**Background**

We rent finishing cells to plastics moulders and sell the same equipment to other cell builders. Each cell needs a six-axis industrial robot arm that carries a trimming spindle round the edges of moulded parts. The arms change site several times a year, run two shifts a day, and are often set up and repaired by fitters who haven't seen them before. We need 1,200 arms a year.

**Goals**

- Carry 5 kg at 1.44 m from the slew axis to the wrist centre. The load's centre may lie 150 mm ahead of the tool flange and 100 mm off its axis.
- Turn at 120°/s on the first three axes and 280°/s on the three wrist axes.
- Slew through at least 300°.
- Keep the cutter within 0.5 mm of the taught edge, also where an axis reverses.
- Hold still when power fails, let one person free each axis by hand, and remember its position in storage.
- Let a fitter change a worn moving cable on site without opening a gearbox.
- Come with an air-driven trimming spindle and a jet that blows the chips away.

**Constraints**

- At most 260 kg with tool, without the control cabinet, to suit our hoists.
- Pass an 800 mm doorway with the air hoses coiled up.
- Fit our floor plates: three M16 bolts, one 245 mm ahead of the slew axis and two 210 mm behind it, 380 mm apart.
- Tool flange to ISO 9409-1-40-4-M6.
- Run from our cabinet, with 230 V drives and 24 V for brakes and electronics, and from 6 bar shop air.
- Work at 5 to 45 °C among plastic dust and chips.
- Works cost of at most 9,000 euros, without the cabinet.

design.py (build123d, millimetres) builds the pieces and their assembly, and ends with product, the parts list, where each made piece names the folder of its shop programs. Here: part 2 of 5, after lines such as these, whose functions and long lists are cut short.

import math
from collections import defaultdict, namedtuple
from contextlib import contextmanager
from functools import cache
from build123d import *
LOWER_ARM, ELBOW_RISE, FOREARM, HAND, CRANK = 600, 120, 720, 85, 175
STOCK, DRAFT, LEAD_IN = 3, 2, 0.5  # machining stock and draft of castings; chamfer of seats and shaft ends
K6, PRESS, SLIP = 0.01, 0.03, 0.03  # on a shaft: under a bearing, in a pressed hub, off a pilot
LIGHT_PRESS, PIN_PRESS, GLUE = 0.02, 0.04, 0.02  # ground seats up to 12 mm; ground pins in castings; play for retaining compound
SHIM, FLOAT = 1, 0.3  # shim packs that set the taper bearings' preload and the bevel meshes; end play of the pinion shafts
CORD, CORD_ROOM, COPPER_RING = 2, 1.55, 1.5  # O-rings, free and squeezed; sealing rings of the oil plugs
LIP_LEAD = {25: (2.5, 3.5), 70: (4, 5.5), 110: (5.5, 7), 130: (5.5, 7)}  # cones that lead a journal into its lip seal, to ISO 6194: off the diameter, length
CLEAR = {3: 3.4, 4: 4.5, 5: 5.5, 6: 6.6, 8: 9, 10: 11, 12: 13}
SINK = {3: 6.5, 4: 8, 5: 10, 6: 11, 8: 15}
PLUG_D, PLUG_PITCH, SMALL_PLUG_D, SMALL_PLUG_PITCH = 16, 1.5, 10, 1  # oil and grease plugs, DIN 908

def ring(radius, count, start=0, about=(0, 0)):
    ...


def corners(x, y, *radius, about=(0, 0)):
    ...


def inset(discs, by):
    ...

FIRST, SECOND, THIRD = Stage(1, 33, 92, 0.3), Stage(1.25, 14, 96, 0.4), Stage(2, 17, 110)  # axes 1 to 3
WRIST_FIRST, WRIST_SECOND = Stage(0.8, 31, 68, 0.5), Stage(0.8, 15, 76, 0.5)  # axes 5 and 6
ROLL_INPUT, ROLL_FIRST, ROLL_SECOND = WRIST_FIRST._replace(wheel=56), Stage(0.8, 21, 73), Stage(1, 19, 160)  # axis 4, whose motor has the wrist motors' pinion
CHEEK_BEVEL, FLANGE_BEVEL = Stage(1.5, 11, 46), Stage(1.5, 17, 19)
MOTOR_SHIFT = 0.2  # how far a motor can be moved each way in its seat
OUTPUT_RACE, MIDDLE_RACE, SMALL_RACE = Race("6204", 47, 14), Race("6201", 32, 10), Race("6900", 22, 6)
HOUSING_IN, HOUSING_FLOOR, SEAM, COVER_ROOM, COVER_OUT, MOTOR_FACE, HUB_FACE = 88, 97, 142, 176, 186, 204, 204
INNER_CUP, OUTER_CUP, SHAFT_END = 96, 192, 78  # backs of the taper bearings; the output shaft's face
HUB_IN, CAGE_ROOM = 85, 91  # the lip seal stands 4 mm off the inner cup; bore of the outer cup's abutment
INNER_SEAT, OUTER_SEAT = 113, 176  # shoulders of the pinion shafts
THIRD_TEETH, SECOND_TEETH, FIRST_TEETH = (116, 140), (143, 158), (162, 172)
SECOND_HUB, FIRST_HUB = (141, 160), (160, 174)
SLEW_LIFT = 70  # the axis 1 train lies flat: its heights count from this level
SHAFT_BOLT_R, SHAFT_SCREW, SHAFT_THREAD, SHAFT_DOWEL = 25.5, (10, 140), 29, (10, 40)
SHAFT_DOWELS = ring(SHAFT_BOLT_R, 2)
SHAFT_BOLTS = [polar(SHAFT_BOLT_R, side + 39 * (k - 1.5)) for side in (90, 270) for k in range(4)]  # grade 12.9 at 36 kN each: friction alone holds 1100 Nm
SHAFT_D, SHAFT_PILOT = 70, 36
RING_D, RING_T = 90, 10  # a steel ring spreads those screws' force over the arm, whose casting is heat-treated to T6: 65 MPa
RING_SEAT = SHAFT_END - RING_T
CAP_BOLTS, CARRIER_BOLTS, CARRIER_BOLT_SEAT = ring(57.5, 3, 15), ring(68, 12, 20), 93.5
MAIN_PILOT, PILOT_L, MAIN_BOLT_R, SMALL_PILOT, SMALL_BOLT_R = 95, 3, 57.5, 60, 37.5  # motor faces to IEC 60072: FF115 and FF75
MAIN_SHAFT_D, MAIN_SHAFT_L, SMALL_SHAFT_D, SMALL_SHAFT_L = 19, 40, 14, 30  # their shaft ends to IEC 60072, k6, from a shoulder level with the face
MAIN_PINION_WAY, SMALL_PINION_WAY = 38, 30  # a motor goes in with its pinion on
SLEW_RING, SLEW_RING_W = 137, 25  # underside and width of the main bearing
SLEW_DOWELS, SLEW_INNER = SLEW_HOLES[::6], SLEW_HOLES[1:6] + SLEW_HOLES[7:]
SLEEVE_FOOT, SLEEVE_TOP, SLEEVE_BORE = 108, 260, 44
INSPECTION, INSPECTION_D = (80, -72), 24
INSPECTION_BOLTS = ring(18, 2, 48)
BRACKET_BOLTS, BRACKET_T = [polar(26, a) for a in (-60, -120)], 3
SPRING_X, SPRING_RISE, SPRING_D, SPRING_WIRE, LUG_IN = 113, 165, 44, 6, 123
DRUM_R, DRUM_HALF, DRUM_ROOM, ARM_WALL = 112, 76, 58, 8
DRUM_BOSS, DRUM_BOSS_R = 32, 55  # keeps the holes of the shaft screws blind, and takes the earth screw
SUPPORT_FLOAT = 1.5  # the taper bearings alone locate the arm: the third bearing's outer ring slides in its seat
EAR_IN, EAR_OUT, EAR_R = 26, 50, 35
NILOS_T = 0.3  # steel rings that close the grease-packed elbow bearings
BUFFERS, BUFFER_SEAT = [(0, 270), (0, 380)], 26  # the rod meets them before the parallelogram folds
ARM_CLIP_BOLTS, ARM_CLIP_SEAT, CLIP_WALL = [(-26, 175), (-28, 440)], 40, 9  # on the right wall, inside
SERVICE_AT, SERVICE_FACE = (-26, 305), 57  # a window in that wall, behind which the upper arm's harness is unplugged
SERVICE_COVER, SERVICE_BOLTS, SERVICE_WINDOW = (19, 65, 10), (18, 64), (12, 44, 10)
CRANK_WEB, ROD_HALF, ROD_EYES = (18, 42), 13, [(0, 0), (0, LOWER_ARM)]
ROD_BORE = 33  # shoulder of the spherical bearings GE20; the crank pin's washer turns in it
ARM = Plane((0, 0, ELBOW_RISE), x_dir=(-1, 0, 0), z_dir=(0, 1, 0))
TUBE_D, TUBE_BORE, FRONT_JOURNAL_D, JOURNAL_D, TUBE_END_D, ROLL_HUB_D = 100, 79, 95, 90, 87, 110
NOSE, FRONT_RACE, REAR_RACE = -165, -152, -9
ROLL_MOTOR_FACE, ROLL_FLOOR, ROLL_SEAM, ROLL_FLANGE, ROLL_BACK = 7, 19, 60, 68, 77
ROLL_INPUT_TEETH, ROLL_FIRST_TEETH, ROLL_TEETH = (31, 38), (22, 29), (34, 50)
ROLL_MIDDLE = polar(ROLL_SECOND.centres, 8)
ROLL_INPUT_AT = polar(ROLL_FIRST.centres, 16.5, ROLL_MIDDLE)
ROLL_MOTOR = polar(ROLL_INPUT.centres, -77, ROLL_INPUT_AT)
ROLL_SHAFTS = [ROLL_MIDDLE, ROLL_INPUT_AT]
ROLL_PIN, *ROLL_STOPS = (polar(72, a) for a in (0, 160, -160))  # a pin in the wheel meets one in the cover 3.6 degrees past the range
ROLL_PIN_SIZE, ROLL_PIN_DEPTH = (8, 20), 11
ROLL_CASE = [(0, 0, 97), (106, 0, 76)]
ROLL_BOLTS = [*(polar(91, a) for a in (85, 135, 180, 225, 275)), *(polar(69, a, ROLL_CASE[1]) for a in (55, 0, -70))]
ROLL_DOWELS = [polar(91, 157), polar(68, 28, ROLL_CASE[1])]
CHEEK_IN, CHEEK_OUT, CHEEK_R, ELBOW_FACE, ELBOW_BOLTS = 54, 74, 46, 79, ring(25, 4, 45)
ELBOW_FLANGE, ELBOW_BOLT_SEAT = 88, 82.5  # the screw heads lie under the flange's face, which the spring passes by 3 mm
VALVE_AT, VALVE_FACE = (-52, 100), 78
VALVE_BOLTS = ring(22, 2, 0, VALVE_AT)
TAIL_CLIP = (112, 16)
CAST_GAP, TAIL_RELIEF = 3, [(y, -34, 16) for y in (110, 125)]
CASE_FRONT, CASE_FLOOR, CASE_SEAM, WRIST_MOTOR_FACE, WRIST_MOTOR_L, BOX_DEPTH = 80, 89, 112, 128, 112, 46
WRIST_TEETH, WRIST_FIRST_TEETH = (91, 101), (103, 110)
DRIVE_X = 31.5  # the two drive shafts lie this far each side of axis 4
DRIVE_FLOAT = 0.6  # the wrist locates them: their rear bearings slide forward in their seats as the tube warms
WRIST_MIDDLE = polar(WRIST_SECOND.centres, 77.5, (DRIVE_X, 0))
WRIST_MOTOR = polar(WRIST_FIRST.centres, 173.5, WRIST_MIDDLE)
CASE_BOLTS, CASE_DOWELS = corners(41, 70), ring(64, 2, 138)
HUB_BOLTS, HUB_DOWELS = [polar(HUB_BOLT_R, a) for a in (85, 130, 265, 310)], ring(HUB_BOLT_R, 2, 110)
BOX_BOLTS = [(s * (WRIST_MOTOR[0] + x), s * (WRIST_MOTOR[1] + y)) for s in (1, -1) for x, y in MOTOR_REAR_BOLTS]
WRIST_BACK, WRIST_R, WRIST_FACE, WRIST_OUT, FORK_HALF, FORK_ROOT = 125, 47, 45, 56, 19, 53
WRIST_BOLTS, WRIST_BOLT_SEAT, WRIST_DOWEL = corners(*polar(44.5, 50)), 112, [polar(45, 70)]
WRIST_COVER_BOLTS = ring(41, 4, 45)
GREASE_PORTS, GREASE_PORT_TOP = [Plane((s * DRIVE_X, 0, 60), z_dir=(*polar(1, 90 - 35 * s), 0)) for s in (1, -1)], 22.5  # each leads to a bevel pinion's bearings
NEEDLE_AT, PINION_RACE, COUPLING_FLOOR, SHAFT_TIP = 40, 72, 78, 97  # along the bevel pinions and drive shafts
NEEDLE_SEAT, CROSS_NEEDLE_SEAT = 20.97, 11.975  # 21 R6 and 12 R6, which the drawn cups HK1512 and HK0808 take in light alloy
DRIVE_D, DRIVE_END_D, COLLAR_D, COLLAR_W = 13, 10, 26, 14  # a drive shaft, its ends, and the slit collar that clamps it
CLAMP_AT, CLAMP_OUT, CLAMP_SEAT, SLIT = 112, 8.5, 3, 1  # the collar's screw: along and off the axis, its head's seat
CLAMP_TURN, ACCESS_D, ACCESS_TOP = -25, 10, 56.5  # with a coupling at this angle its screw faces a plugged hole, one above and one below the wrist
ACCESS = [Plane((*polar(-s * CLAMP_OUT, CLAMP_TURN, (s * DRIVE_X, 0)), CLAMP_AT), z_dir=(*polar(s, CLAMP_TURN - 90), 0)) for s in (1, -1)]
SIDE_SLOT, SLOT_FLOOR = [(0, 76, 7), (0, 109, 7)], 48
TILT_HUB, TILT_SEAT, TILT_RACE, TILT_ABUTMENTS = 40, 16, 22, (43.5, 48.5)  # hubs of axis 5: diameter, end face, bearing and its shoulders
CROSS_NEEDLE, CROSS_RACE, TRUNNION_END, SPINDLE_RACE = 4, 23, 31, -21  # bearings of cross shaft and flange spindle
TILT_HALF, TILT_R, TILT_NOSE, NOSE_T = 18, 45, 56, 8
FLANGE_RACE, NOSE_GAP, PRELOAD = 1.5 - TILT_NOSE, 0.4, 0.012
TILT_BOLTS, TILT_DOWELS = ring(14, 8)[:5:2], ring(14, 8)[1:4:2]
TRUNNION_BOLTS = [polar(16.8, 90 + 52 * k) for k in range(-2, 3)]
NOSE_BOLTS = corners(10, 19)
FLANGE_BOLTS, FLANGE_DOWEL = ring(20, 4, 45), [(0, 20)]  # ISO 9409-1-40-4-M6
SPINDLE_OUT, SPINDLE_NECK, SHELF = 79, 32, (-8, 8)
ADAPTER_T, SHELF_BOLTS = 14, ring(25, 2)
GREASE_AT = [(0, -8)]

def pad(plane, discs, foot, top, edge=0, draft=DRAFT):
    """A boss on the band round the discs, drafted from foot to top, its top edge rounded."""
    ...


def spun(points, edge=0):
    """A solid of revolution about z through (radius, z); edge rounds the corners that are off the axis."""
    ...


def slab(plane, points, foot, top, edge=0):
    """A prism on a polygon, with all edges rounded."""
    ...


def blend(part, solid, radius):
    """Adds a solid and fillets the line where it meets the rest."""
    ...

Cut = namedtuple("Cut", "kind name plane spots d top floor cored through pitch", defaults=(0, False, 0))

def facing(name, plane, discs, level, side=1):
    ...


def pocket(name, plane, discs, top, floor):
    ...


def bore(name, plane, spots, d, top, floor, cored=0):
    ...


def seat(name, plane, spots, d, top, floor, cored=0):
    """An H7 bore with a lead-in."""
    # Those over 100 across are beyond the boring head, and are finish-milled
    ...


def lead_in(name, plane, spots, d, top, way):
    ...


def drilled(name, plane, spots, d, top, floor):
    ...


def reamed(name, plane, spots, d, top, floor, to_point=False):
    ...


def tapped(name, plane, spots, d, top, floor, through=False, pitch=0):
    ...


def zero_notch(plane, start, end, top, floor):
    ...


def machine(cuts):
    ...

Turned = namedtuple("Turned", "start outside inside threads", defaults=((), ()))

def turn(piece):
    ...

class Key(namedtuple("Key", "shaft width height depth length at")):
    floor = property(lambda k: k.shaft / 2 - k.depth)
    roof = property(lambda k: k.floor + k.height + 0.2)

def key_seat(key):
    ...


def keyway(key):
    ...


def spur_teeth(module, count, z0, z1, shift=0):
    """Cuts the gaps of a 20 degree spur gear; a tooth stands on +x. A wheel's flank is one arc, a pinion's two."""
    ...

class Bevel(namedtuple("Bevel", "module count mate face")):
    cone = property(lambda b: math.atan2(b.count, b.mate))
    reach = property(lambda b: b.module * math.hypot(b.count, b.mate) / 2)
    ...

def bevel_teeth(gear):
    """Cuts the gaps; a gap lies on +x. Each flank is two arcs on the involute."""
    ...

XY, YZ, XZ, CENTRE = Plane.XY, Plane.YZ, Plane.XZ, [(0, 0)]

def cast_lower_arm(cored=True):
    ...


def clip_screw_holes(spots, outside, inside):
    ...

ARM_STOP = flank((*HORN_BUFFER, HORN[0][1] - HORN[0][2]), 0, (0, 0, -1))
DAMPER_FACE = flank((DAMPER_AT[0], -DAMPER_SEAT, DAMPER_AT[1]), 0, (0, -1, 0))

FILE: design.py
LOWER_ARM_CUTS = [
    facing("hub", YZ, [(0, 0, RING_D / 2 + 9)], -SHAFT_END, -1),
    seat("pressure ring", YZ, CENTRE, RING_D, -SHAFT_END, -RING_SEAT),
    tapped("shaft screws", YZ, SHAFT_BOLTS, SHAFT_SCREW[0], -RING_SEAT, SHAFT_THREAD - RING_SEAT),
    reamed("shaft dowels", YZ, SHAFT_DOWELS, SHAFT_DOWEL[0], -RING_SEAT, SHAFT_DOWEL[1] / 2 + 2 - RING_SEAT, to_point=True),
    *clip_screw_holes(ARM_CLIP_BOLTS, 57, ARM_CLIP_SEAT),
    facing("service cover seat", YZ, inset(corners(*SERVICE_COVER, about=SERVICE_AT), -3), -SERVICE_FACE, -1),
    pocket("service window", YZ, corners(*SERVICE_WINDOW, about=SERVICE_AT), -SERVICE_FACE, -43),
    tapped("service cover screws", YZ, corners(*SERVICE_BOLTS, about=SERVICE_AT), 6, -SERVICE_FACE, -42, through=True),
    bore("way for the crank", YZ, CENTRE, 94, DRUM_HALF, DRUM_ROOM - 1, 80),
    seat("support bearing", YZ, CENTRE, 100, DRUM_HALF, DRUM_HALF - 12 - SUPPORT_FLOAT, 94),
    tapped("earth screw", YZ, CENTRE, 5, -DRUM_BOSS, -10 - DRUM_BOSS),
    *(cut for s in (1, -1) for cut in (
        bore("grease room, closed toward the fork", YZ, [(0, LOWER_ARM)], 48, s * EAR_OUT, s * (EAR_IN + 3.5)),
        seat("elbow bearing", YZ, [(0, LOWER_ARM)], 55, s * EAR_OUT, s * (EAR_OUT - 17), 48))),
    tapped("damper screw", DAMPER_FACE, CENTRE, 6, 0, -14, through=True),
    tapped("buffers", XZ, BUFFERS, 6, -BUFFER_SEAT, -12, through=True),
    tapped("horn buffer", ARM_STOP, CENTRE, 6, 0, -11),
    zero_notch(YZ, (0, DRUM_R - 12), (0, DRUM_R), -DRUM_HALF - 1, 6 - DRUM_HALF),
    zero_notch(YZ, (0, LOWER_ARM - CHEEK_R - 12), (0, LOWER_ARM - CHEEK_R + 6), EAR_OUT + 1, EAR_OUT - 3),
]


def make_lower_arm():
    with BuildPart() as arm:
        add(cast_lower_arm())
        machine(LOWER_ARM_CUTS)
    return arm.part


@cache
def cast_crank():
    with BuildPart() as crank:
        add(pad(YZ, [(0, 0, 44), (CRANK, 0, 24)], CRANK_WEB[0] - STOCK, CRANK_WEB[1], 4))
        add(pad(YZ, [(0, 0, SHAFT_D / 2 + 3)], CRANK_WEB[1] - 2, SHAFT_END + STOCK, draft=1.5))
        add(pad(YZ, [(68, 0, 22), (130, 0, 15)], CRANK_WEB[1] + 1, CRANK_WEB[0] + 12, 4, draft=10), mode=Mode.SUBTRACT)
    return crank.part


CRANK_CUTS = [
    facing("back", YZ, [(0, 0, 48), (CRANK, 0, 28)], CRANK_WEB[0], -1),
    facing("shaft face", YZ, [(0, 0, 42)], SHAFT_END),
    Cut("spigot", "hub", YZ, CENTRE, 80, SHAFT_END + 1, CRANK_WEB[1] + 4, SHAFT_D),
    seat("shaft pilot", YZ, CENTRE, SHAFT_PILOT, SHAFT_END, SHAFT_END - 4),
    drilled("hollow", YZ, CENTRE, 25, SHAFT_END - 4, CRANK_WEB[0] + 12),
    tapped("shaft screws", YZ, SHAFT_BOLTS, SHAFT_SCREW[0], SHAFT_END, SHAFT_END - SHAFT_THREAD),
    reamed("shaft dowels", YZ, SHAFT_DOWELS, SHAFT_DOWEL[0], SHAFT_END, SHAFT_END - SHAFT_DOWEL[1] / 2 - 1),
    bore("pin head", YZ, [(CRANK, 0)], 32, CRANK_WEB[1] + 1, CRANK_WEB[1] - 4),
    seat("crank pin", YZ, [(CRANK, 0)], 25, CRANK_WEB[1] - 4, CRANK_WEB[0] - 1),
]


def make_crank():
    with BuildPart() as crank:
        add(cast_crank())
        machine(CRANK_CUTS)
    return crank.part


@cache
def cast_rod():
    with BuildPart() as rod:
        for s in (1, -1):
            add(pad(YZ, [(0, 0, 17), (0, LOWER_ARM, 17)], 0, s * (ROD_HALF - 1), 4))
            add([pad(YZ, [(*eye, 26)], 0, s * ROD_HALF, 3) for eye in ROD_EYES])
            add(pad(YZ, [(0, 50, 9), (0, LOWER_ARM - 50, 9)], s * ROD_HALF, s * 7, 3, draft=15), mode=Mode.SUBTRACT)
        add([pad(YZ, [(*eye, 19)], -ROD_HALF - 1, 2 - ROD_HALF, draft=30) for eye in ROD_EYES], mode=Mode.SUBTRACT)
    return rod.part


ROD_CUTS = [
    bore("eyes", YZ, ROD_EYES, ROD_BORE, ROD_HALF, 1 - ROD_HALF),
    seat("spherical bearings", YZ, ROD_EYES, 35, ROD_HALF, -6, ROD_BORE),
    Cut("groove", "circlips DIN 472", YZ, ROD_EYES, 37, 7.6, 6, 25),
]


def make_parallel_rod():
    with BuildPart() as rod:
        add(cast_rod())
        machine(ROD_CUTS)
    return rod.part


@cache
def cast_elbow_housing():
    barrel = [(0, NOSE - STOCK), (65, NOSE - STOCK), (68, NOSE + 10), (68, NOSE + 40), (63, NOSE + 48), (63, ROLL_FLOOR), (0, ROLL_FLOOR)]
    with BuildPart() as cheek:
        add(pad(YZ, [(0, 0, CHEEK_R), (-98, 112, 14), (24, 106, 20)], CHEEK_IN, CHEEK_OUT, 8))
        add(pad(YZ, [(8, -8, 36), (CRANK, 0, 25)], CHEEK_IN, CHEEK_OUT - 3, 6))
        add(pad(YZ, [(40, 0, 7), (CRANK - 30, 0, 5)], CHEEK_OUT - 6, CHEEK_OUT + 2, 3))
        add(pad(YZ, [(0, 0, 35)], CHEEK_OUT - 6, ELBOW_FACE + STOCK))
        add(pad(YZ, [(CRANK, 0, 18)], CHEEK_OUT - 6, CHEEK_OUT + STOCK))
        add(pad(YZ, TAIL_RELIEF, CHEEK_IN - 1, CHEEK_IN + CAST_GAP, 2.5), mode=Mode.SUBTRACT)
    with BuildPart() as housing:
        add(pad(ARM, ROLL_CASE, ROLL_SEAM + STOCK, ROLL_MOTOR_FACE + 2, 18))
        blend(housing, ARM * spun(barrel, 4), 8)
        add(pad(ARM, [(*b, 11) for b in ring(SMALL_BOLT_R, 4, 45, ROLL_MOTOR)], ROLL_FLOOR + 9, ROLL_MOTOR_FACE - STOCK))
        add(pad(YZ, [(-66, 82, 12), (18, 76, 12), (-90, 108, 12), (18, 108, 12)], -CHEEK_IN - 2, CHEEK_IN + 2, draft=0))  # saddle between the cheeks
        add([cheek.part, cheek.part.mirror(YZ), pad(YZ, [(*b, 10) for b in VALVE_BOLTS], CHEEK_OUT - 6, VALVE_FACE + STOCK)])
        add([pad(YZ, [(y, ELBOW_RISE + 24, 8), (y, ELBOW_RISE + 40, 8)], 30, 66, 3) for y in (-116, -14)])  # bosses for equipment
        add(pad(ARM, [(0, 0, 85), (*ROLL_MIDDLE, 50), (*ROLL_INPUT_AT, 27), (*ROLL_MOTOR, 22)], ROLL_SEAM + STOCK + 1, ROLL_FLOOR, 3, draft=1.5), mode=Mode.SUBTRACT)
        add(pad(ARM, [(0, 0, 52)], NOSE - 9, ROLL_FLOOR + 1, draft=0), mode=Mode.SUBTRACT)
        add([pad(YZ, [(0, 0, EAR_R + CAST_GAP)], s * EAR_OUT, s * (EAR_IN - CAST_GAP), 3, draft=0) for s in (1, -1)], mode=Mode.SUBTRACT)
    return housing.part


ELBOW_CUTS = [
    facing("seam", ARM, inset(ROLL_CASE, -2), ROLL_SEAM),
    seat("rear tube bearing", ARM, CENTRE, 115, ROLL_FLOOR, REAR_RACE, 102),
    seat("bearings 6900", ARM, ROLL_SHAFTS, SMALL_RACE.d, ROLL_FLOOR, ROLL_FLOOR - 6),
    bore("relief", ARM, ROLL_SHAFTS, 17, ROLL_FLOOR - 6, ROLL_FLOOR - 6.5),
    tapped("cover screws", ARM, ROLL_BOLTS, 5, ROLL_SEAM, ROLL_SEAM - 12),
    reamed("cover dowels", ARM, ROLL_DOWELS, 5, ROLL_SEAM, ROLL_SEAM - 6),
    facing("nose", ARM, [(0, 0, 68)], NOSE, -1),
    seat("front tube bearing and seal", ARM, CENTRE, 120, NOSE, FRONT_RACE + 13, 102),
    bore("relief under the turning ring", ARM, CENTRE, 113, FRONT_RACE + 13, FRONT_RACE + 17, 102),
    facing("motor face", ARM, [(*b, 20) for b in ring(30, 4, 45, ROLL_MOTOR)], ROLL_MOTOR_FACE, -1),
    seat("motor pilot", ARM, [ROLL_MOTOR], SMALL_PILOT + 2 * MOTOR_SHIFT, ROLL_MOTOR_FACE, ROLL_MOTOR_FACE + 3),
    bore("way for the motor pinion", ARM, [ROLL_MOTOR], SMALL_PINION_WAY, ROLL_MOTOR_FACE + 3, ROLL_FLOOR + 1),
    tapped("motor screws", ARM, ring(SMALL_BOLT_R, 4, 45, ROLL_MOTOR), 5, ROLL_MOTOR_FACE, ROLL_FLOOR + 2),
    *(cut for s in (1, -1) for cut in (
        facing("elbow boss", YZ, [(0, 0, 37)], s * ELBOW_FACE, s),
        seat("elbow shaft", YZ, CENTRE, 36, s * ELBOW_FACE, s * (CHEEK_IN - 1)),
        tapped("elbow shaft screws", YZ, ELBOW_BOLTS, 5, s * ELBOW_FACE, s * (ELBOW_FACE - 14)),
        bore("rod pin boss", YZ, [(CRANK, 0)], 40, s * (CHEEK_OUT + STOCK + 1), s * CHEEK_OUT),
        seat("rod pin", YZ, [(CRANK, 0)], 25, s * CHEEK_OUT, s * (CHEEK_IN - 1)))),
    facing("equipment pad", YZ, [(*b, 12) for b in VALVE_BOLTS], VALVE_FACE),
    tapped("equipment screws", YZ, VALVE_BOLTS, 5, VALVE_FACE, VALVE_FACE - 13),
    *clip_screw_holes([TAIL_CLIP], CHEEK_OUT, CHEEK_IN),
    zero_notch(XY, (CHEEK_IN - 2, 0), (CHEEK_OUT + 2, 0), -CHEEK_R - 1, 6 - CHEEK_R),  # axis 3: faces the lower arm's notch once axis 2 is at zero
]


def make_elbow_housing():
    with BuildPart() as housing:
        add(cast_elbow_housing())
        machine(ELBOW_CUTS)
    return housing.part


@cache
def cast_elbow_cover():
    with BuildPart() as cover:
        add(pad(XY, ROLL_CASE, ROLL_SEAM - STOCK, ROLL_FLANGE + 1, 3))
        blend(cover, pad(XY, inset(ROLL_CASE, 18), ROLL_FLANGE, ROLL_BACK, 4, draft=15), 3)
        add(pad(XY, [(0, 0, 58.5)], ROLL_BACK + 1, ROLL_SEAM - 9), mode=Mode.SUBTRACT)
    return cover.part


ELBOW_COVER_CUTS = [
    facing("seam", XY, inset(ROLL_CASE, -3), ROLL_SEAM, -1),
    seat("lip seal", XY, CENTRE, 130, ROLL_SEAM, ROLL_SEAM + 13, 113),
    seat("bearings 6900", XY, ROLL_SHAFTS, SMALL_RACE.d, ROLL_SEAM, ROLL_SEAM + 7 + FLOAT),
    bore("relief", XY, ROLL_SHAFTS, 17, ROLL_SEAM + 7 + FLOAT, ROLL_SEAM + 8),
    drilled("screws", XY, ROLL_BOLTS, CLEAR[5], ROLL_SEAM, ROLL_FLANGE + 2),
    reamed("dowels", XY, ROLL_DOWELS, 5, ROLL_SEAM, ROLL_FLANGE + 2),
    reamed("stop pins", XY, ROLL_STOPS, ROLL_PIN_SIZE[0], ROLL_SEAM, ROLL_SEAM + ROLL_PIN_DEPTH),
    bore("screw heads", XY, ROLL_BOLTS, 14, ROLL_FLANGE + 3, ROLL_FLANGE - 1),
    zero_notch(XY, (0, 71), (0, 81), ROLL_BACK + 1, ROLL_BACK - 4),
]


def make_elbow_cover():
    with BuildPart() as cover:
        add(cast_elbow_cover())
        machine(ELBOW_COVER_CUTS)
    return cover.part


BOX, GLAND_SEAT = [*corners(26, 62, 16), *corners(34, 20, 16)], BOX_DEPTH - 1.6
GLAND_D, GLAND_PITCH = 32, 1.5  # the plugs of motors 5 and 6 pass its thread


@cache
def cast_connection_box():
    with BuildPart() as room:
        add(pad(XY, inset(BOX, 4.5), -STOCK - 1, BOX_DEPTH - 6, 5))
        add([pad(XY, [(x, y, 8), (x, y * 1.2, 8)], BOX_DEPTH, -9) for x, y in BOX_BOLTS], mode=Mode.SUBTRACT)
        add(pad(XY, [(0, 0, GLAND_D / 2 + 6)], BOX_DEPTH, GLAND_SEAT - 9, 2), mode=Mode.SUBTRACT)
    with BuildPart() as box:
        add(pad(XY, BOX, -STOCK, BOX_DEPTH, 9))
        add(room.part, mode=Mode.SUBTRACT)
    return box.part


BOX_CUTS = [
    facing("rim", XY, inset(BOX, -3), 0, -1),
    drilled("screws", XY, BOX_BOLTS, CLEAR[5], 0, 35),
    bore("screw heads", XY, BOX_BOLTS, SINK[5], BOX_DEPTH + 1, 33),
    bore("gland seat", XY, CENTRE, GLAND_D + 12, BOX_DEPTH + 1, GLAND_SEAT),
    tapped("gland", XY, CENTRE, GLAND_D, GLAND_SEAT, GLAND_SEAT - 9, True, GLAND_PITCH),
]


def make_connection_box():
    with BuildPart() as box:
        add(cast_connection_box())
        machine(BOX_CUTS)
    return box.part


COUPLING_ROOM = [(DRIVE_X, 0, 14.5), (-DRIVE_X, 0, 14.5), (0, 0, 31)]


@cache
def cast_wrist_housing(cored=True):
    back = WRIST_BACK + STOCK + 2
    with BuildPart() as wrist:
        add(spun([(0, 0), (WRIST_R - 1, 0), (TUBE_D / 2, 30), (TUBE_D / 2, back + 9), (0, back + 9)]))
        add(slab(XZ, [(-60, back), (0, back + 2), (60, back), (60, back + 20), (-60, back + 20)], -60, 60), mode=Mode.SUBTRACT)
        for s in (1, -1):
            add(pad(YZ, [(0, 0, WRIST_R), (0, 52, 22)], 0, s * (WRIST_FACE + STOCK), 3, draft=1.5))
        if cored:
            add(pad(XZ, corners(FORK_HALF - STOCK - 8, 60, 8, about=(0, FORK_ROOT - STOCK - 68)), -60, 60, draft=0), mode=Mode.SUBTRACT)
            add([pad(YZ, [(0, 0, 18.5)], 0, s * 60, draft=1.5) for s in (1, -1)], mode=Mode.SUBTRACT)
            add(pad(XY, inset(COUPLING_ROOM, STOCK + 2), back + 9, COUPLING_FLOOR + STOCK, 4), mode=Mode.SUBTRACT)
    return wrist.part

WRIST_CUTS = [
    Cut("face", "back", XY, [(0, 0, 54)], 0, WRIST_BACK + 8, WRIST_BACK + 3),
    Cut("spigot", "pilot", XY, CENTRE, 106, WRIST_BACK + 4, WRIST_BACK, 81 - 3 * SLIP),
    pocket("room for the couplings", XY, COUPLING_ROOM, WRIST_BACK + 4, COUPLING_FLOOR),
    seat("bearings 6901", XY, ring(DRIVE_X, 2), 24, COUPLING_FLOOR, PINION_RACE),
    reamed("needle cups", XY, ring(DRIVE_X, 2), NEEDLE_SEAT, PINION_RACE, NEEDLE_AT),
    lead_in("needle cups", XY, ring(DRIVE_X, 2), NEEDLE_SEAT, PINION_RACE, -1),
    bore("room for the pinions", XY, ring(DRIVE_X, 2), 20, NEEDLE_AT, 23.5),
    drilled("screws", XY, WRIST_BOLTS, CLEAR[5], WRIST_BACK, WRIST_BOLT_SEAT - 2),
    reamed("dowel", XY, WRIST_DOWEL, 5, WRIST_BACK, WRIST_BACK - 7),
    tapped("bearing keeper", XY, CENTRE, 5, COUPLING_FLOOR, COUPLING_FLOOR - 11),
    *(cut for s in (1, -1) for cut in (
        pocket("fork", XZ, corners(FORK_HALF - 11, 60, 11, about=(0, FORK_ROOT - 71)), s * 51, -s),
        *(pocket("screw pocket", XZ, corners(8, 17, 3, about=(x * 33, WRIST_BOLT_SEAT - 20)), s * 47, s * 28.5) for x in (1, -1)),
        bore("cheek", YZ, CENTRE, 96, s * 52, s * WRIST_FACE),
        bore("hub", YZ, CENTRE, TILT_ABUTMENTS[1], s * WRIST_FACE, s * (FORK_HALF - 1)),
        seat("wheel room", YZ, CENTRE, 73, s * WRIST_FACE, s * 35, TILT_ABUTMENTS[1]),
        seat("tilt bearing", YZ, CENTRE, 52, s * 35, s * (TILT_RACE - SHIM), TILT_ABUTMENTS[1]),
        pocket("side slot", YZ, SIDE_SLOT, s * (TUBE_D / 2 + 1), s * SLOT_FLOOR),
        tapped("cover screws", YZ, WRIST_COVER_BOLTS, 3, s * WRIST_FACE, s * (WRIST_FACE - 8)))),
    zero_notch(XZ, (FORK_HALF - 2, 0), (FORK_HALF + 6, 0), -WRIST_R - 1, 3.5 - WRIST_R),
    drilled("ways for the driver", XY, WRIST_BOLTS, 8, -35, WRIST_BOLT_SEAT - 39),
    *(tapped("grease port", port, CENTRE, 6, GREASE_PORT_TOP + 5, 9.5, through=True) for port in GREASE_PORTS),
    *(cut for hole in ACCESS for cut in (tapped("access plug", hole, CENTRE, ACCESS_D, ACCESS_TOP + 6, ACCESS_TOP - 13), drilled("way for the clamp screw", hole, CENTRE, 8.5, ACCESS_TOP - 13, 30))),
]


def make_wrist_housing():
    with BuildPart() as wrist:
        add(cast_wrist_housing())
        machine(WRIST_CUTS)
    return wrist.part


TILT_OUTLINE = [(0, 0, TILT_R), (22, 4 - TILT_NOSE, 4), (-22, 4 - TILT_NOSE, 4)]
TILT_CUTS = [
    seat("tilt wheel pilot", YZ, CENTRE, TILT_HUB, TILT_HALF, TILT_SEAT),
    seat("needle cup", YZ, CENTRE, CROSS_NEEDLE_SEAT, TILT_SEAT, CROSS_NEEDLE),
    tapped("tilt wheel screws", YZ, TILT_BOLTS, 5, TILT_SEAT, 4),
    reamed("tilt wheel dowels", YZ, TILT_DOWELS, 6, TILT_SEAT, TILT_SEAT - 12),
    seat("trunnion pilot", YZ, CENTRE, TILT_HUB, -TILT_HALF, -TILT_SEAT),
    bore("room for the cross pinion", YZ, CENTRE, 28, -TILT_SEAT, -7),
    bore("way for the cross shaft", YZ, CENTRE, 11, -7, CROSS_NEEDLE + 1),
    tapped("trunnion screws", YZ, TRUNNION_BOLTS, 3, -TILT_SEAT, -6),
    bore("room for the spindle wheel", XY, CENTRE, 30, -TILT_NOSE, -7),
    seat("spindle bearings", XY, CENTRE, 32, -TILT_NOSE, SPINDLE_RACE, 30),
    tapped("nose plate screws", XY, NOSE_BOLTS, 4, -TILT_NOSE, 11 - TILT_NOSE),
    bore("grease plug seat", XZ, GREASE_AT, 16, -TILT_R - 1, 4 - TILT_R),
    tapped("grease plug", XZ, GREASE_AT, SMALL_PLUG_D, 4 - TILT_R, 14 - TILT_R, pitch=SMALL_PLUG_PITCH),
    drilled("grease way", XZ, GREASE_AT, 7, 14 - TILT_R, -8),
    zero_notch(XZ, (TILT_HALF - 6, 0), (TILT_HALF + 2, 0), -TILT_R, 1.5 - TILT_R),
]


def make_tilt_body():
    with BuildPart() as body:
        add(pad(YZ, TILT_OUTLINE, -TILT_HALF, TILT_HALF, draft=0))
        machine(TILT_CUTS)
    return body.part


# ======== Gears and their shafts
SECOND_KEY, FIRST_KEY = Key(25, 8, 7, 4, 16, sum(SECOND_HUB) / 2), Key(15, 5, 5, 3, 12, sum(FIRST_HUB) / 2)
MAIN_MOTOR_KEY, SMALL_MOTOR_KEY = Key(MAIN_SHAFT_D, 6, 6, 3.5, 32, -MAIN_SHAFT_L / 2), Key(SMALL_SHAFT_D, 5, 5, 3, 20, -SMALL_SHAFT_L / 2)
ROLL_KEY, TUBE_KEY, FLANGE_KEY = Key(12, 4, 4, 2.5, 10, 26.5), Key(TUBE_END_D, 6, 4, 2.3, 25, 56), Key(14, 4, 4, 2.5, 10, -62.5)
WRIST_KEY, CROSS_KEY, PINION_KEY = Key(10, 3, 3, 1.8, 8, 106.5), Key(12, 4, 4, 2.5, 10, -37.5), Key(10, 3, 3, 1.8, 14, -COUPLING_FLOOR - 9)
DRIVE_KEYS = [Key(DRIVE_END_D, 3, 3, 1.8, 20, SHAFT_TIP + 13 - FOREARM), Key(DRIVE_END_D, 3, 3, 1.8, 14, 100)]
ROLL_INPUT_HUB = (ROLL_FIRST_TEETH[1] + 1, ROLL_INPUT_TEETH[1] + 4)
ROLL_INPUT_KEY = ROLL_KEY._replace(at=sum(ROLL_INPUT_HUB) / 2)
MAIN_TEETH, SMALL_TEETH = (-43, -31), (-32, -17)  # of the motor pinions, from the motor face; their hubs reach back to the shaft's shoulder

SHOULDER_WHEEL = Turned(SHAFT_END - 3, [(SHAFT_PILOT - SLIP, SHAFT_END), (SHAFT_D - LIP_LEAD[SHAFT_D][0], SHAFT_D + K6, SHAFT_END + LIP_LEAD[SHAFT_D][1]), (SHAFT_D + K6, THIRD_TEETH[0]),
                                        (THIRD.wheel_d, THIRD_TEETH[1]), (78, OUTER_CUP - 20), (SHAFT_D + K6, OUTER_CUP)], [(28, OUTER_CUP)])
SLEW_HUB, SLEW_HUB_D = SLEW_RING + SLEW_RING_W - SLEW_LIFT, 130
SLEW_WHEEL = Turned(SLEW_HUB - 5, [(90 - SLIP, SLEW_HUB), (SLEW_HUB_D - LIP_LEAD[SLEW_HUB_D][0], SLEW_HUB_D, SLEW_HUB + LIP_LEAD[SLEW_HUB_D][1]), (SLEW_HUB_D, THIRD_TEETH[0]), (THIRD.wheel_d, THIRD_TEETH[1])],
                    [(64, THIRD_TEETH[1] - 8), (80, THIRD_TEETH[1])])
SHOULDER_WEBS = [(46, 98, THIRD_TEETH[0], 7), (50, 98, THIRD_TEETH[1], -7)]  # forged hollows: radii, face, depth
SLEW_WEBS = [(48, 98, THIRD_TEETH[1], -12)]
OUTPUT_SHAFT = Turned(INNER_SEAT - 14, [(20 + K6, INNER_SEAT), (27, THIRD_TEETH[0] - 1), (THIRD.pinion_d, SECOND_HUB[0]), (25 + PRESS, SECOND_HUB[1]), (24, OUTER_SEAT), (20 + K6, OUTER_SEAT + 14)])
MIDDLE_SHAFT = Turned(INNER_SEAT - 10, [(12 + K6, INNER_SEAT), (FIRST_KEY.shaft, SECOND_TEETH[0] - 1), (SECOND.pinion_d, FIRST_HUB[0]), (FIRST_KEY.shaft + PRESS, OUTER_SEAT), (12 + K6, OUTER_SEAT + 10)])
SECOND_WHEEL = Turned(SECOND_HUB[0], [(42, SECOND_TEETH[0]), (SECOND.wheel_d, SECOND_TEETH[1]), (42, SECOND_HUB[1])], [(25, SECOND_HUB[1])])
FIRST_WHEEL = Turned(FIRST_HUB[0], [(30, FIRST_TEETH[0]), (FIRST.wheel_d, FIRST_TEETH[1]), (30, FIRST_HUB[1])], [(FIRST_KEY.shaft, FIRST_HUB[1])])
MAIN_PINION = Turned(MAIN_TEETH[0], [(FIRST.pinion_d, MAIN_TEETH[1]), (30, 0)], [(MAIN_SHAFT_D + K6 + GLUE, 0)])
SMALL_PINION = Turned(SMALL_TEETH[0], [(WRIST_FIRST.pinion_d, SMALL_TEETH[1]), (23, 0)], [(SMALL_SHAFT_D + K6 + GLUE, 0)])
ROLL_INPUT_SHAFT = Turned(ROLL_FLOOR - 6, [(10 + K6, ROLL_FLOOR), (13.5, ROLL_FIRST_TEETH[0] - 1), (ROLL_FIRST.pinion_d, ROLL_INPUT_HUB[0]), (ROLL_INPUT_KEY.shaft + LIGHT_PRESS, ROLL_SEAM + 1), (10 + K6, ROLL_SEAM + 7)])
ROLL_INPUT_WHEEL = Turned(ROLL_INPUT_HUB[0], [(22, ROLL_INPUT_TEETH[0]), (ROLL_INPUT.wheel_d, ROLL_INPUT_TEETH[1]), (22, ROLL_INPUT_HUB[1])], [(ROLL_INPUT_KEY.shaft, ROLL_INPUT_HUB[1])])
ROLL_SHAFT = Turned(ROLL_FLOOR - 6, [(10 + K6, ROLL_FLOOR), (12 + LIGHT_PRESS, ROLL_TEETH[0] - 1), (ROLL_SECOND.pinion_d, ROLL_TEETH[1] + 1), (13.5, ROLL_SEAM + 1), (10 + K6, ROLL_SEAM + 7)])
ROLL_FIRST_WHEEL = Turned(ROLL_FLOOR + 2, [(22, ROLL_FIRST_TEETH[0]), (ROLL_FIRST.wheel_d, ROLL_FIRST_TEETH[1]), (22, ROLL_TEETH[0] - 1)], [(12, ROLL_TEETH[0] - 1)])
ROLL_WHEEL = Turned(ROLL_TEETH[0], [(ROLL_SECOND.wheel_d, ROLL_TEETH[1]), (ROLL_HUB_D, CASE_FRONT - LIP_LEAD[ROLL_HUB_D][1]), (ROLL_HUB_D, ROLL_HUB_D - LIP_LEAD[ROLL_HUB_D][0], CASE_FRONT)], [(TUBE_END_D, CASE_FRONT)])
WRIST_SHAFT = Turned(CASE_FLOOR - 6, [(10 + K6, CASE_FLOOR), (WRIST_SECOND.pinion_d, WRIST_TEETH[1] + 0.5), (10 + K6, CASE_SEAM + 6)])
WRIST_FIRST_WHEEL = Turned(WRIST_TEETH[1] + 0.5, [(16, WRIST_FIRST_TEETH[0]), (WRIST_FIRST.wheel_d, WRIST_FIRST_TEETH[1]), (16, CASE_SEAM)], [(10 + K6 - LIGHT_PRESS, CASE_SEAM)])
DRIVE_WHEEL = Turned(CASE_FLOOR, [(16, WRIST_TEETH[0]), (WRIST_SECOND.wheel_d, WRIST_TEETH[1]), (16, CASE_SEAM)], [(10 - LIGHT_PRESS, CASE_SEAM)])


def rim(piece):
    """From where to where a turned piece is widest."""
    k = max(range(len(piece.outside)), key=lambda k: piece.outside[k][0])
    return (piece.outside[k - 1][-1] if k else piece.start, piece.outside[k][-1])


def web(inner, outer, face, depth):
    """A forged hollow in a wheel's face, with drafted sides."""
    over, lean = math.copysign(12, depth), 0.2
    return spun([(inner - 12 * lean, face - over), (inner + abs(depth) * lean, face + depth), (outer - abs(depth) * lean, face + depth), (outer + 12 * lean, face - over)], 4)


def pinion_shaft(piece, stage, key):
    with BuildPart() as shaft:
        turn(piece)
        spur_teeth(stage.module, stage.pinion, *rim(piece), stage.shift)
        machine([key_seat(key)])
    return shaft.part


def keyed_wheel(piece, module, count, key, shift=0):
    with BuildPart() as wheel:
        turn(piece)
        keyway(key)
        spur_teeth(module, count, *rim(piece), shift)
    return wheel.part


def forged_wheel(piece, webs, cuts):
    with BuildPart() as wheel:
        turn(piece)
        add([web(*w) for w in webs], mode=Mode.SUBTRACT)
        machine(cuts)
        spur_teeth(THIRD.module, THIRD.wheel, *rim(piece))
    return wheel.part


SHOULDER_WHEEL_CUTS = [
    drilled("screws, inner half", XY, SHAFT_BOLTS, CLEAR[SHAFT_SCREW[0]], SHAFT_END, 136),
    reamed("dowels", XY, SHAFT_DOWELS, SHAFT_DOWEL[0], SHAFT_END, SHAFT_END + SHAFT_DOWEL[1] / 2),
    drilled("screws, outer half", XY, SHAFT_BOLTS, CLEAR[SHAFT_SCREW[0]], OUTER_CUP, 134),
]
SLEW_WHEEL_CUTS = [tapped("base screws", XY, SLEW_INNER, 8, SLEW_HUB, SLEW_HUB + 20), reamed("dowels", XY, SLEW_DOWELS, 8, SLEW_HUB, SLEW_HUB + 13)]


def make_shoulder_wheel():
    return forged_wheel(SHOULDER_WHEEL, SHOULDER_WEBS, SHOULDER_WHEEL_CUTS)


def make_slew_wheel():
    return forged_wheel(SLEW_WHEEL, SLEW_WEBS, SLEW_WHEEL_CUTS)


def make_output_pinion_shaft():
    return pinion_shaft(OUTPUT_SHAFT, THIRD, SECOND_KEY)


def make_middle_pinion_shaft():
    return pinion_shaft(MIDDLE_SHAFT, SECOND, FIRST_KEY)


def make_second_wheel():
    return keyed_wheel(SECOND_WHEEL, SECOND.module, SECOND.wheel, SECOND_KEY, -SECOND.shift)


def make_first_wheel():
    return keyed_wheel(FIRST_WHEEL, FIRST.module, FIRST.wheel, FIRST_KEY, -FIRST.shift)


def make_main_motor_pinion():
    return keyed_wheel(MAIN_PINION, FIRST.module, FIRST.pinion, MAIN_MOTOR_KEY, FIRST.shift)


def make_small_motor_pinion():
    return keyed_wheel(SMALL_PINION, WRIST_FIRST.module, WRIST_FIRST.pinion, SMALL_MOTOR_KEY, WRIST_FIRST.shift)


def make_roll_input_shaft():
    return pinion_shaft(ROLL_INPUT_SHAFT, ROLL_FIRST, ROLL_INPUT_KEY)


def make_roll_input_wheel():
    return keyed_wheel(ROLL_INPUT_WHEEL, ROLL_INPUT.module, ROLL_INPUT.wheel, ROLL_INPUT_KEY, -ROLL_INPUT.shift)


def make_roll_pinion_shaft():
    return pinion_shaft(ROLL_SHAFT, ROLL_SECOND, ROLL_KEY)


def make_roll_first_wheel():
    return keyed_wheel(ROLL_FIRST_WHEEL, ROLL_FIRST.module, ROLL_FIRST.wheel, ROLL_KEY)


def make_roll_wheel():
    with BuildPart() as wheel:
        turn(ROLL_WHEEL)
        keyway(TUBE_KEY)
        machine(ROLL_WHEEL_CUTS)
        spur_teeth(ROLL_SECOND.module, ROLL_SECOND.wheel, *rim(ROLL_WHEEL))
    return wheel.part


ROLL_WHEEL_CUTS = [
    tapped("drive case screws", XY, HUB_BOLTS, 5, CASE_FRONT, CASE_FRONT - 13),
    reamed("dowels", XY, HUB_DOWELS, 5, CASE_FRONT, CASE_FRONT - 6),
    drilled("stop pin, bonded after hardening", XY, [ROLL_PIN], ROLL_PIN_SIZE[0] + 0.1, ROLL_TEETH[1], ROLL_TEETH[1] - ROLL_PIN_DEPTH),
]


def make_wrist_pinion_shaft():
    return pinion_shaft(WRIST_SHAFT, WRIST_SECOND, WRIST_KEY)


def make_wrist_first_wheel():
    return keyed_wheel(WRIST_FIRST_WHEEL, WRIST_FIRST.module, WRIST_FIRST.wheel, WRIST_KEY, -WRIST_FIRST.shift)


def make_drive_wheel():
    return keyed_wheel(DRIVE_WHEEL, WRIST_SECOND.module, WRIST_SECOND.wheel, DRIVE_KEYS[1], -WRIST_SECOND.shift)


CHEEK_PINION, CHEEK_WHEEL = Bevel(*CHEEK_BEVEL[:3], 8), Bevel(CHEEK_BEVEL.module, CHEEK_BEVEL.wheel, CHEEK_BEVEL.pinion, 8)
CROSS_PINION, SPINDLE_WHEEL = Bevel(*FLANGE_BEVEL[:3], 7), Bevel(FLANGE_BEVEL.module, FLANGE_BEVEL.wheel, FLANGE_BEVEL.pinion, 7)


def crown_steps(gear, most=math.inf):
    """most: the diameter to which the tips are turned off at the heel."""
    toe, heel, _ = gear.crown()
    r = min(heel[0], most / 2)
    return [(2 * r, heel[1] + (toe[1] - heel[1]) * (heel[0] - r) / (heel[0] - toe[0])), (2 * r, 2 * toe[0], toe[1])]


def bevel_back(gear):
    return gear.crown()[1][1] - 2.5


WHEEL_BACK = -13
BEVEL_PINION = Turned(1 - SHAFT_TIP, [(10 + LIGHT_PRESS, -COUPLING_FLOOR), (12 + K6, SHIM - PINION_RACE), (15, -39), (13, bevel_back(CHEEK_PINION) + 1), *crown_steps(CHEEK_PINION)])
TILT_WHEEL = Turned(WHEEL_BACK, [*crown_steps(CHEEK_WHEEL), (TILT_ABUTMENTS[0], DRIVE_X - TILT_RACE - 7), (TILT_HUB, DRIVE_X - TILT_SEAT)])
CROSS_WHEEL = Turned(WHEEL_BACK, [*crown_steps(CHEEK_WHEEL), (22, DRIVE_X - TRUNNION_END - SHIM)], [(12 + K6 - LIGHT_PRESS, DRIVE_X - TRUNNION_END - SHIM)])
CROSS_SHAFT = Turned(-44, [(12 + K6, SHIM - CROSS_RACE), (17, bevel_back(CROSS_PINION) - 1), *crown_steps(CROSS_PINION), (10, CROSS_NEEDLE - 1), (8, CROSS_NEEDLE + 9)])
FLANGE_SPINDLE = Turned(-69.5, [(14 - K6, FLANGE_RACE + 0.5), (15 + K6, SPINDLE_RACE + SHIM), (21, bevel_back(SPINDLE_WHEEL) - 2), *crown_steps(SPINDLE_WHEEL, 29.4)])
TILT_WHEEL_CUTS = [
    bore("screw heads", XY, [p[::-1] for p in TILT_BOLTS], SINK[5], WHEEL_BACK, WHEEL_BACK + 4.5),
    drilled("screws", XY, [p[::-1] for p in TILT_BOLTS], CLEAR[5], WHEEL_BACK + 4.5, 16),
    reamed("dowels", XY, [p[::-1] for p in TILT_DOWELS], 6, DRIVE_X - TILT_SEAT, DRIVE_X - TILT_SEAT - 9),
]
CROSS_SHAFT_CUTS = [key_seat(CROSS_KEY), tapped("end screw", XY, CENTRE, 5, -44, -34)]
FLANGE_SPINDLE_CUTS = [key_seat(FLANGE_KEY), tapped("flange screw", XY, CENTRE, 6, -69.5, -54)]


def bevel_gear(piece, gear, cuts=(), key=None):
    with BuildPart() as bevel:
        turn(piece)
        machine(cuts)
        if key:
            keyway(key)
        bevel_teeth(gear)
    return bevel.part


def make_bevel_pinion():
    return bevel_gear(BEVEL_PINION, CHEEK_PINION, [key_seat(PINION_KEY)])


def make_tilt_wheel():
    return bevel_gear(TILT_WHEEL, CHEEK_WHEEL, TILT_WHEEL_CUTS)


def make_cross_wheel():
    return bevel_gear(CROSS_WHEEL, CHEEK_WHEEL, key=CROSS_KEY)


def make_cross_shaft():
    return bevel_gear(CROSS_SHAFT, CROSS_PINION, CROSS_SHAFT_CUTS)


def make_flange_spindle():
    return bevel_gear(FLANGE_SPINDLE, SPINDLE_WHEEL, FLANGE_SPINDLE_CUTS)


# ======== Turned pieces
ROLLER_IN, ROLLER_OUT, HOOK_GROOVE = SPRING_X - 7, SPRING_X + 7, SPRING_WIRE + 0.4
CAP_GROOVE = (197, 199.7)
HUB_CAP = Turned(OUTER_CUP + SHIM, [(100 - SLIP, CAP_GROOVE[0]), (100 - 2 * CORD_ROOM, CAP_GROOVE[1]), (100 - SLIP, HUB_FACE), (131, HUB_FACE + 9)], [(CAGE_ROOM, HUB_FACE - 1), (0, HUB_FACE + 9)])
INSPECTION_GROOVE, INSPECTION_T = (-5.7, -3), 6
INSPECTION_COVER = Turned(-8, [(INSPECTION_D - SLIP, INSPECTION_GROOVE[0]), (INSPECTION_D - 2 * CORD_ROOM, INSPECTION_GROOVE[1]), (INSPECTION_D - SLIP, 0), (48, INSPECTION_T), (25, 11)])
CARRIER = Turned(DRUM_HALF - 13, [(80 + K6, DRUM_HALF - 2), (86, DRUM_HALF + 2), (152, HUB_IN)], [(SHAFT_D + 2, HUB_IN)])
PRESSURE_RING = Turned(RING_SEAT, [(RING_D - SLIP, SHAFT_END)], [(SHAFT_PILOT, SHAFT_END)])
SLEEVE = Turned(SLEEVE_FOOT, [(60 + 2 * PRESS, SLEEVE_TOP)], [(SLEEVE_BORE, SLEEVE_TOP)])
STOP = Turned(60, [(20 + PIN_PRESS, 86), (23, 164)])
SPRING_PIN = Turned(ROLLER_IN - 4, [(11.95, ROLLER_IN - 1.2), (11.5, ROLLER_IN - 0.1), (11.95, ROLLER_OUT), (22, LUG_IN), (16 + PRESS, SEAM - 0.5)])
ROLLER = Turned(-6.9, [(23, -HOOK_GROOVE / 2), (17, HOOK_GROOVE / 2), (23, 6.9)], [(12, 6.9)])
ELBOW_SHAFT = Turned(EAR_OUT - 18, [(30 + K6, EAR_OUT + NILOS_T + SHIM), (36 - SLIP, ELBOW_FACE), (64, ELBOW_FLANGE), (22, ROLLER_IN), (11.95, ROLLER_OUT + 0.1), (11.5, ROLLER_OUT + 1.2), (11.95, ROLLER_OUT + 4)])
CRANK_PIN = Turned(-23, [(16, -10), (13, -6), (20 - K6, 8), (25 + PIN_PRESS, CRANK_WEB[1] - 4), (30, CRANK_WEB[1])], threads=[(16, 2, -23, -10)])
ROD_PIN = Turned(-CHEEK_OUT - 15, [(16, -CHEEK_OUT - 2), (13, 2 - CHEEK_OUT), (20 - K6, 8), (24, CHEEK_IN - 2), (25 + PIN_PRESS, CHEEK_OUT), (32, CHEEK_OUT + 4)], threads=[(16, 2, -CHEEK_OUT - 15, -CHEEK_OUT - 2)])
ROD_SPACER = Turned(-CHEEK_OUT - 0.5, [(25 - SLIP, -8)], [(20.1, -8)])
TUBE_FRONT, TUBE_SEAM = WRIST_BACK - FOREARM, 200 - FOREARM
TUBE = Turned(TUBE_FRONT, [(TUBE_D, TUBE_SEAM), (TUBE_D - 1, TUBE_SEAM + 1.5), (TUBE_D, NOSE - 2),
                           (FRONT_JOURNAL_D + K6, FRONT_RACE + 14), (93, REAR_RACE - 2), (JOURNAL_D, REAR_RACE + 11), (JOURNAL_D, JOURNAL_D - 0.1, REAR_RACE + 13), (JOURNAL_D - 0.1, ROLL_TEETH[0]), (TUBE_END_D + 3 * PRESS, ROLL_BACK)],
              [(81, TUBE_FRONT + 4), (TUBE_BORE, ROLL_BACK)], [(JOURNAL_D, 1.5, REAR_RACE + 11, ROLL_TEETH[0])])
SEAL_SLEEVE = Turned(NOSE - 2, [(TUBE_D, FRONT_RACE)], [(FRONT_JOURNAL_D - PRESS, FRONT_RACE)])  # a hard track for the lip seal
TUBE_NUT = Turned(0, [(98, 3), (109, 12)], [(JOURNAL_D, 12)], [(JOURNAL_D, 1.5, 0, 12)])  # sets the tube bearings' preload
COUPLING_END = CLAMP_AT + COLLAR_W / 2
DRIVE_SHAFT = Turned(SHAFT_TIP - FOREARM, [(8, DRIVE_END_D - K6, SHAFT_TIP + 2 - FOREARM), (DRIVE_END_D - K6, COUPLING_END + 4 - FOREARM),
                                           (DRIVE_D, CASE_FLOOR - SMALL_RACE.width), (DRIVE_END_D, CASE_SEAM + SMALL_RACE.width)])
COUPLING = Turned(COUPLING_FLOOR, [(16, COUPLING_FLOOR + 4), (20, COUPLING_END - COLLAR_W), (COLLAR_D, COUPLING_END)], [(DRIVE_END_D, COUPLING_END)])
CROSS_ABUTMENT = 24.5
TRUNNION = Turned(TILT_SEAT, [(TILT_HUB, TILT_RACE + 7), (TILT_ABUTMENTS[0], TRUNNION_END)], [(28, TILT_HALF), (CROSS_ABUTMENT, CROSS_RACE), (28, TRUNNION_END)])
WRIST_COVER = Turned(WRIST_FACE - 3, [(73 - SLIP, WRIST_FACE), (92, WRIST_FACE + 4), (92, 72, WRIST_OUT)], [(70.5, WRIST_FACE + 1), (60, 51), (22, WRIST_OUT)])
SPINDLE_SPACER = Turned(FLANGE_RACE + 9, [(31.9, SPINDLE_RACE - 9)], [(28, SPINDLE_RACE - 9)])
SPINDLE_SLEEVE = Turned(FLANGE_RACE + 9 + PRELOAD, [(19.5, SPINDLE_RACE - 9)], [(15.1, SPINDLE_RACE - 9)])
FLANGE_HUB = -HAND - FLANGE_RACE
TOOL_FLANGE = Turned(FLANGE_HUB, [(20, FLANGE_HUB + 1), (25 - LIP_LEAD[25][0], 25, FLANGE_HUB + 1 + LIP_LEAD[25][1]), (25, -10), (50, 0)], [(14, -14), (19, -6), (25, 0)])  # ISO 9409-1-40-4-M6
ADAPTER = Turned(-4, [(25 - SLIP, 0), (66, ADAPTER_T)])
HUB_CAP_CUTS = [bore("screw heads", XY, CAP_BOLTS, SINK[6], HUB_FACE + 9, HUB_FACE + 4), drilled("screws", XY, CAP_BOLTS, CLEAR[6], HUB_FACE + 4, HUB_FACE - 1)]
INSPECTION_CUTS = [drilled("screws", XY, INSPECTION_BOLTS, CLEAR[5], INSPECTION_T, -0.5)]
CARRIER_CUTS = [tapped("clamping screws", XY, CARRIER_BOLTS, 6, HUB_IN, DRUM_HALF + 2, through=True)]
PRESSURE_RING_CUTS = [drilled("screws", XY, SHAFT_BOLTS, CLEAR[SHAFT_SCREW[0]], SHAFT_END, RING_SEAT - 0.5), reamed("dowels", XY, SHAFT_DOWELS, SHAFT_DOWEL[0], SHAFT_END, RING_SEAT - 0.5)]
SLEEVE_CUTS = [tapped("bracket screws", XY, BRACKET_BOLTS, 5, SLEEVE_FOOT, SLEEVE_FOOT + 9)]
SPRING_PIN_CUTS = [tapped("lifting eye screw", XY, CENTRE, 8, SEAM - 0.5, SEAM - 17)]
ELBOW_SHAFT_CUTS = [bore("screw heads", XY, ELBOW_BOLTS, SINK[5], ELBOW_FLANGE, ELBOW_BOLT_SEAT), drilled("screws", XY, ELBOW_BOLTS, CLEAR[5], ELBOW_BOLT_SEAT, ELBOW_FACE - 1)]
TUBE_CUTS = [tapped("wrist screws", XY, WRIST_BOLTS, 5, TUBE_FRONT, TUBE_FRONT + 14), reamed("wrist dowel", XY, WRIST_DOWEL, 5, TUBE_FRONT, TUBE_FRONT + 6, to_point=True), key_seat(TUBE_KEY)]
NUT_LOCK, NUT_SLIT = (50, 0), 5.5  # a set screw spreads the slit and jams the thread
TUBE_NUT_CUTS = [
    drilled("pin spanner holes", XY, ring(NUT_LOCK[0], 3, 60), 5, 12, 6),
    Cut("groove", "the lock", XY, [(22.5, 0)], 70, NUT_SLIT + 1.6, NUT_SLIT, 40),
    tapped("locking screw", XY, [NUT_LOCK], 4, 12, NUT_SLIT + 1.6, through=True),
]
CLAMP_BOLT, SAW_R = [(-CLAMP_OUT, CLAMP_AT)], 20
COUPLING_CUTS = [
    pocket("screw head", XZ, [(-x, CLAMP_AT, SINK[4] / 2) for x in (CLAMP_OUT, COLLAR_D / 2)], COLLAR_D / 2, CLAMP_SEAT),
    tapped("clamp screw", XZ, CLAMP_BOLT, 4, 0, -11.5, through=True),
    bore("screw", XZ, CLAMP_BOLT, CLEAR[4], CLAMP_SEAT, 0),
    Cut("slit", "collar", XZ, [(1 - DRIVE_END_D / 2 - SAW_R, z, SAW_R) for z in (COUPLING_END + SAW_R, CLAMP_AT - 4)], 0, SLIT / 2, -SLIT / 2),
]
TRUNNION_CUTS = [drilled("screws", XY, TRUNNION_BOLTS, CLEAR[3], TRUNNION_END, TILT_SEAT - 0.5)]
WRIST_COVER_CUTS = [bore("screw heads", XY, WRIST_COVER_BOLTS, SINK[3], WRIST_OUT, WRIST_FACE + 4), drilled("screws", XY, WRIST_COVER_BOLTS, CLEAR[3], WRIST_FACE + 4, WRIST_FACE - 0.5)]
TOOL_FLANGE_CUTS = [tapped("tool screws", XY, FLANGE_BOLTS, 6, 0, -10, through=True), reamed("tool dowel", XY, FLANGE_DOWEL, 6, 0, -6), zero_notch(XY, (0, -24.5), (0, -27), 0, -4)]
ADAPTER_CUTS = [
    bore("flange screw heads", XY, FLANGE_BOLTS, SINK[6], ADAPTER_T, 7), drilled("screws", XY, FLANGE_BOLTS + SHELF_BOLTS, CLEAR[6], ADAPTER_T, -0.5),
    bore("bracket screw heads", XY, SHELF_BOLTS, SINK[6], 0, 7), reamed("dowel", XY, FLANGE_DOWEL, 6, 0, 7),
]


def turned(piece, cuts=()):
    with BuildPart() as part:
        turn(piece)
        machine(cuts)
    return part.part


def make_hub_cap():
    return turned(HUB_CAP, HUB_CAP_CUTS)


def make_bearing_carrier():
    return turned(CARRIER, CARRIER_CUTS)


def make_pressure_ring():
    return turned(PRESSURE_RING, PRESSURE_RING_CUTS)


def make_cable_sleeve():
    return turned(SLEEVE, SLEEVE_CUTS)


def make_stop_pin():
    return turned(STOP)


def make_spring_pin():
    return turned(SPRING_PIN, SPRING_PIN_CUTS)


def make_spring_roller():
    return turned(ROLLER)


def make_elbow_shaft():
    return turned(ELBOW_SHAFT, ELBOW_SHAFT_CUTS)


def make_crank_pin():
    return turned(CRANK_PIN)


def make_rod_pin():
    return turned(ROD_PIN)


def make_rod_spacer():
    return turned(ROD_SPACER)


def make_arm_tube():
    return turned(TUBE, TUBE_CUTS)


def make_tube_nut():
    return turned(TUBE_NUT, TUBE_NUT_CUTS)


def make_drive_shaft():
    return turned(DRIVE_SHAFT, map(key_seat, DRIVE_KEYS))


def make_coupling():
    with BuildPart() as coupling:
        turn(COUPLING)
        keyway(PINION_KEY)
        machine(COUPLING_CUTS)
    return coupling.part


def make_trunnion():
    return turned(TRUNNION, TRUNNION_CUTS)


def make_wrist_cover():
    return turned(WRIST_COVER, WRIST_COVER_CUTS)


def make_spindle_spacer():
    return turned(SPINDLE_SPACER)


def make_spindle_sleeve():
    return turned(SPINDLE_SLEEVE)

def make_seal_sleeve():
    return turned(SEAL_SLEEVE)


def make_inspection_cover():
    return turned(INSPECTION_COVER, INSPECTION_CUTS)


def make_tool_flange():
    with BuildPart() as flange:
        turn(TOOL_FLANGE)
        keyway(FLANGE_KEY)
        machine(TOOL_FLANGE_CUTS)
    return flange.part


def make_tool_adapter():
    return turned(ADAPTER, ADAPTER_CUTS)


# ======== Milled pieces
def both(spot, *radius):
    """A place in the axis 5 drive, and its twin in the axis 6 drive."""
    return [(s * spot[0], s * spot[1], *radius) for s in (1, -1)]


DRIVE_SEATS = both((DRIVE_X, 0))
CASE_CUTS = [
    pocket("gear room", XY, both((DRIVE_X, 0), 32) + both(WRIST_MIDDLE, 29) + both((-28, 36), 13), CASE_SEAM, CASE_FLOOR),
    seat("floating bearings 6900", XY, DRIVE_SEATS, SMALL_RACE.d, CASE_FLOOR, CASE_FLOOR - 6 - DRIVE_FLOAT),
    seat("bearings 6900", XY, both(WRIST_MIDDLE), SMALL_RACE.d, CASE_FLOOR, CASE_FLOOR - 6),
    bore("relief", XY, both(WRIST_MIDDLE), 17, CASE_FLOOR - 6, CASE_FLOOR - 6.5),
    bore("drive shafts", XY, DRIVE_SEATS, 17, CASE_FLOOR - 6 - DRIVE_FLOAT, CASE_FRONT - 0.5),
    drilled("hub screws", XY, HUB_BOLTS, CLEAR[5], CASE_FLOOR, CASE_FRONT - 0.5),
    reamed("hub dowels", XY, HUB_DOWELS, 5, CASE_FLOOR, CASE_FRONT - 0.5),
    tapped("motor plate screws", XY, CASE_BOLTS, 5, CASE_SEAM, CASE_SEAM - 11),
    reamed("motor plate dowels", XY, CASE_DOWELS, 5, CASE_SEAM, CASE_SEAM - 6),
    zero_notch(XY, (0, 73), (0, 78), CASE_FRONT, CASE_FRONT + 4),
]
MOTOR_PLATE_CUTS = [
    seat("bearings 6900", XY, DRIVE_SEATS + both(WRIST_MIDDLE), SMALL_RACE.d, CASE_SEAM, CASE_SEAM + 6 + FLOAT),
    bore("relief", XY, DRIVE_SEATS + both(WRIST_MIDDLE), 17, CASE_SEAM + 6 + FLOAT, CASE_SEAM + 7),
    drilled("screws", XY, CASE_BOLTS, CLEAR[5], CASE_SEAM, WRIST_MOTOR_FACE + 0.5),
    reamed("dowels", XY, CASE_DOWELS, 5, CASE_SEAM, CASE_SEAM + 7),
    bore("ways for the motor pinions", XY, both(WRIST_MOTOR), SMALL_PINION_WAY, CASE_SEAM, WRIST_MOTOR_FACE - 2),
    seat("motor pilots", XY, both(WRIST_MOTOR), SMALL_PILOT + 2 * MOTOR_SHIFT, WRIST_MOTOR_FACE, WRIST_MOTOR_FACE - 3),
    tapped("motor screws", XY, [b for m in both(WRIST_MOTOR) for b in ring(SMALL_BOLT_R, 4, 45, m)], 5, WRIST_MOTOR_FACE, WRIST_MOTOR_FACE - 9.5),
]
NOSE_PLATE, NOSE_SPIGOT = corners(TILT_HALF - 6, 20, 6), -TILT_NOSE - FLANGE_RACE
NOSE_CUTS = [
    bore("way for the flange hub", XY, CENTRE, 27, NOSE_T, NOSE_SPIGOT - 0.5), seat("lip seal", XY, CENTRE, 32, NOSE_T, NOSE_T - 4.5, 27),
    bore("screw heads", XY, NOSE_BOLTS, SINK[4], NOSE_T, 3.5), drilled("screws", XY, NOSE_BOLTS, CLEAR[4], 3.5, -0.5),
    zero_notch(XY, (0, -24.5), (0, -28), NOSE_T, NOSE_T - 4),
    Cut("spigot", "spigot on the outer ring", XY, CENTRE, 66, NOSE_SPIGOT, NOSE_GAP, 32 - SLIP),
]
BRACKET = [(0, SPINDLE_OUT, 26), (-28, ADAPTER_T + 4, 4), (66, ADAPTER_T + 4, 4), (62, 68, 8)]
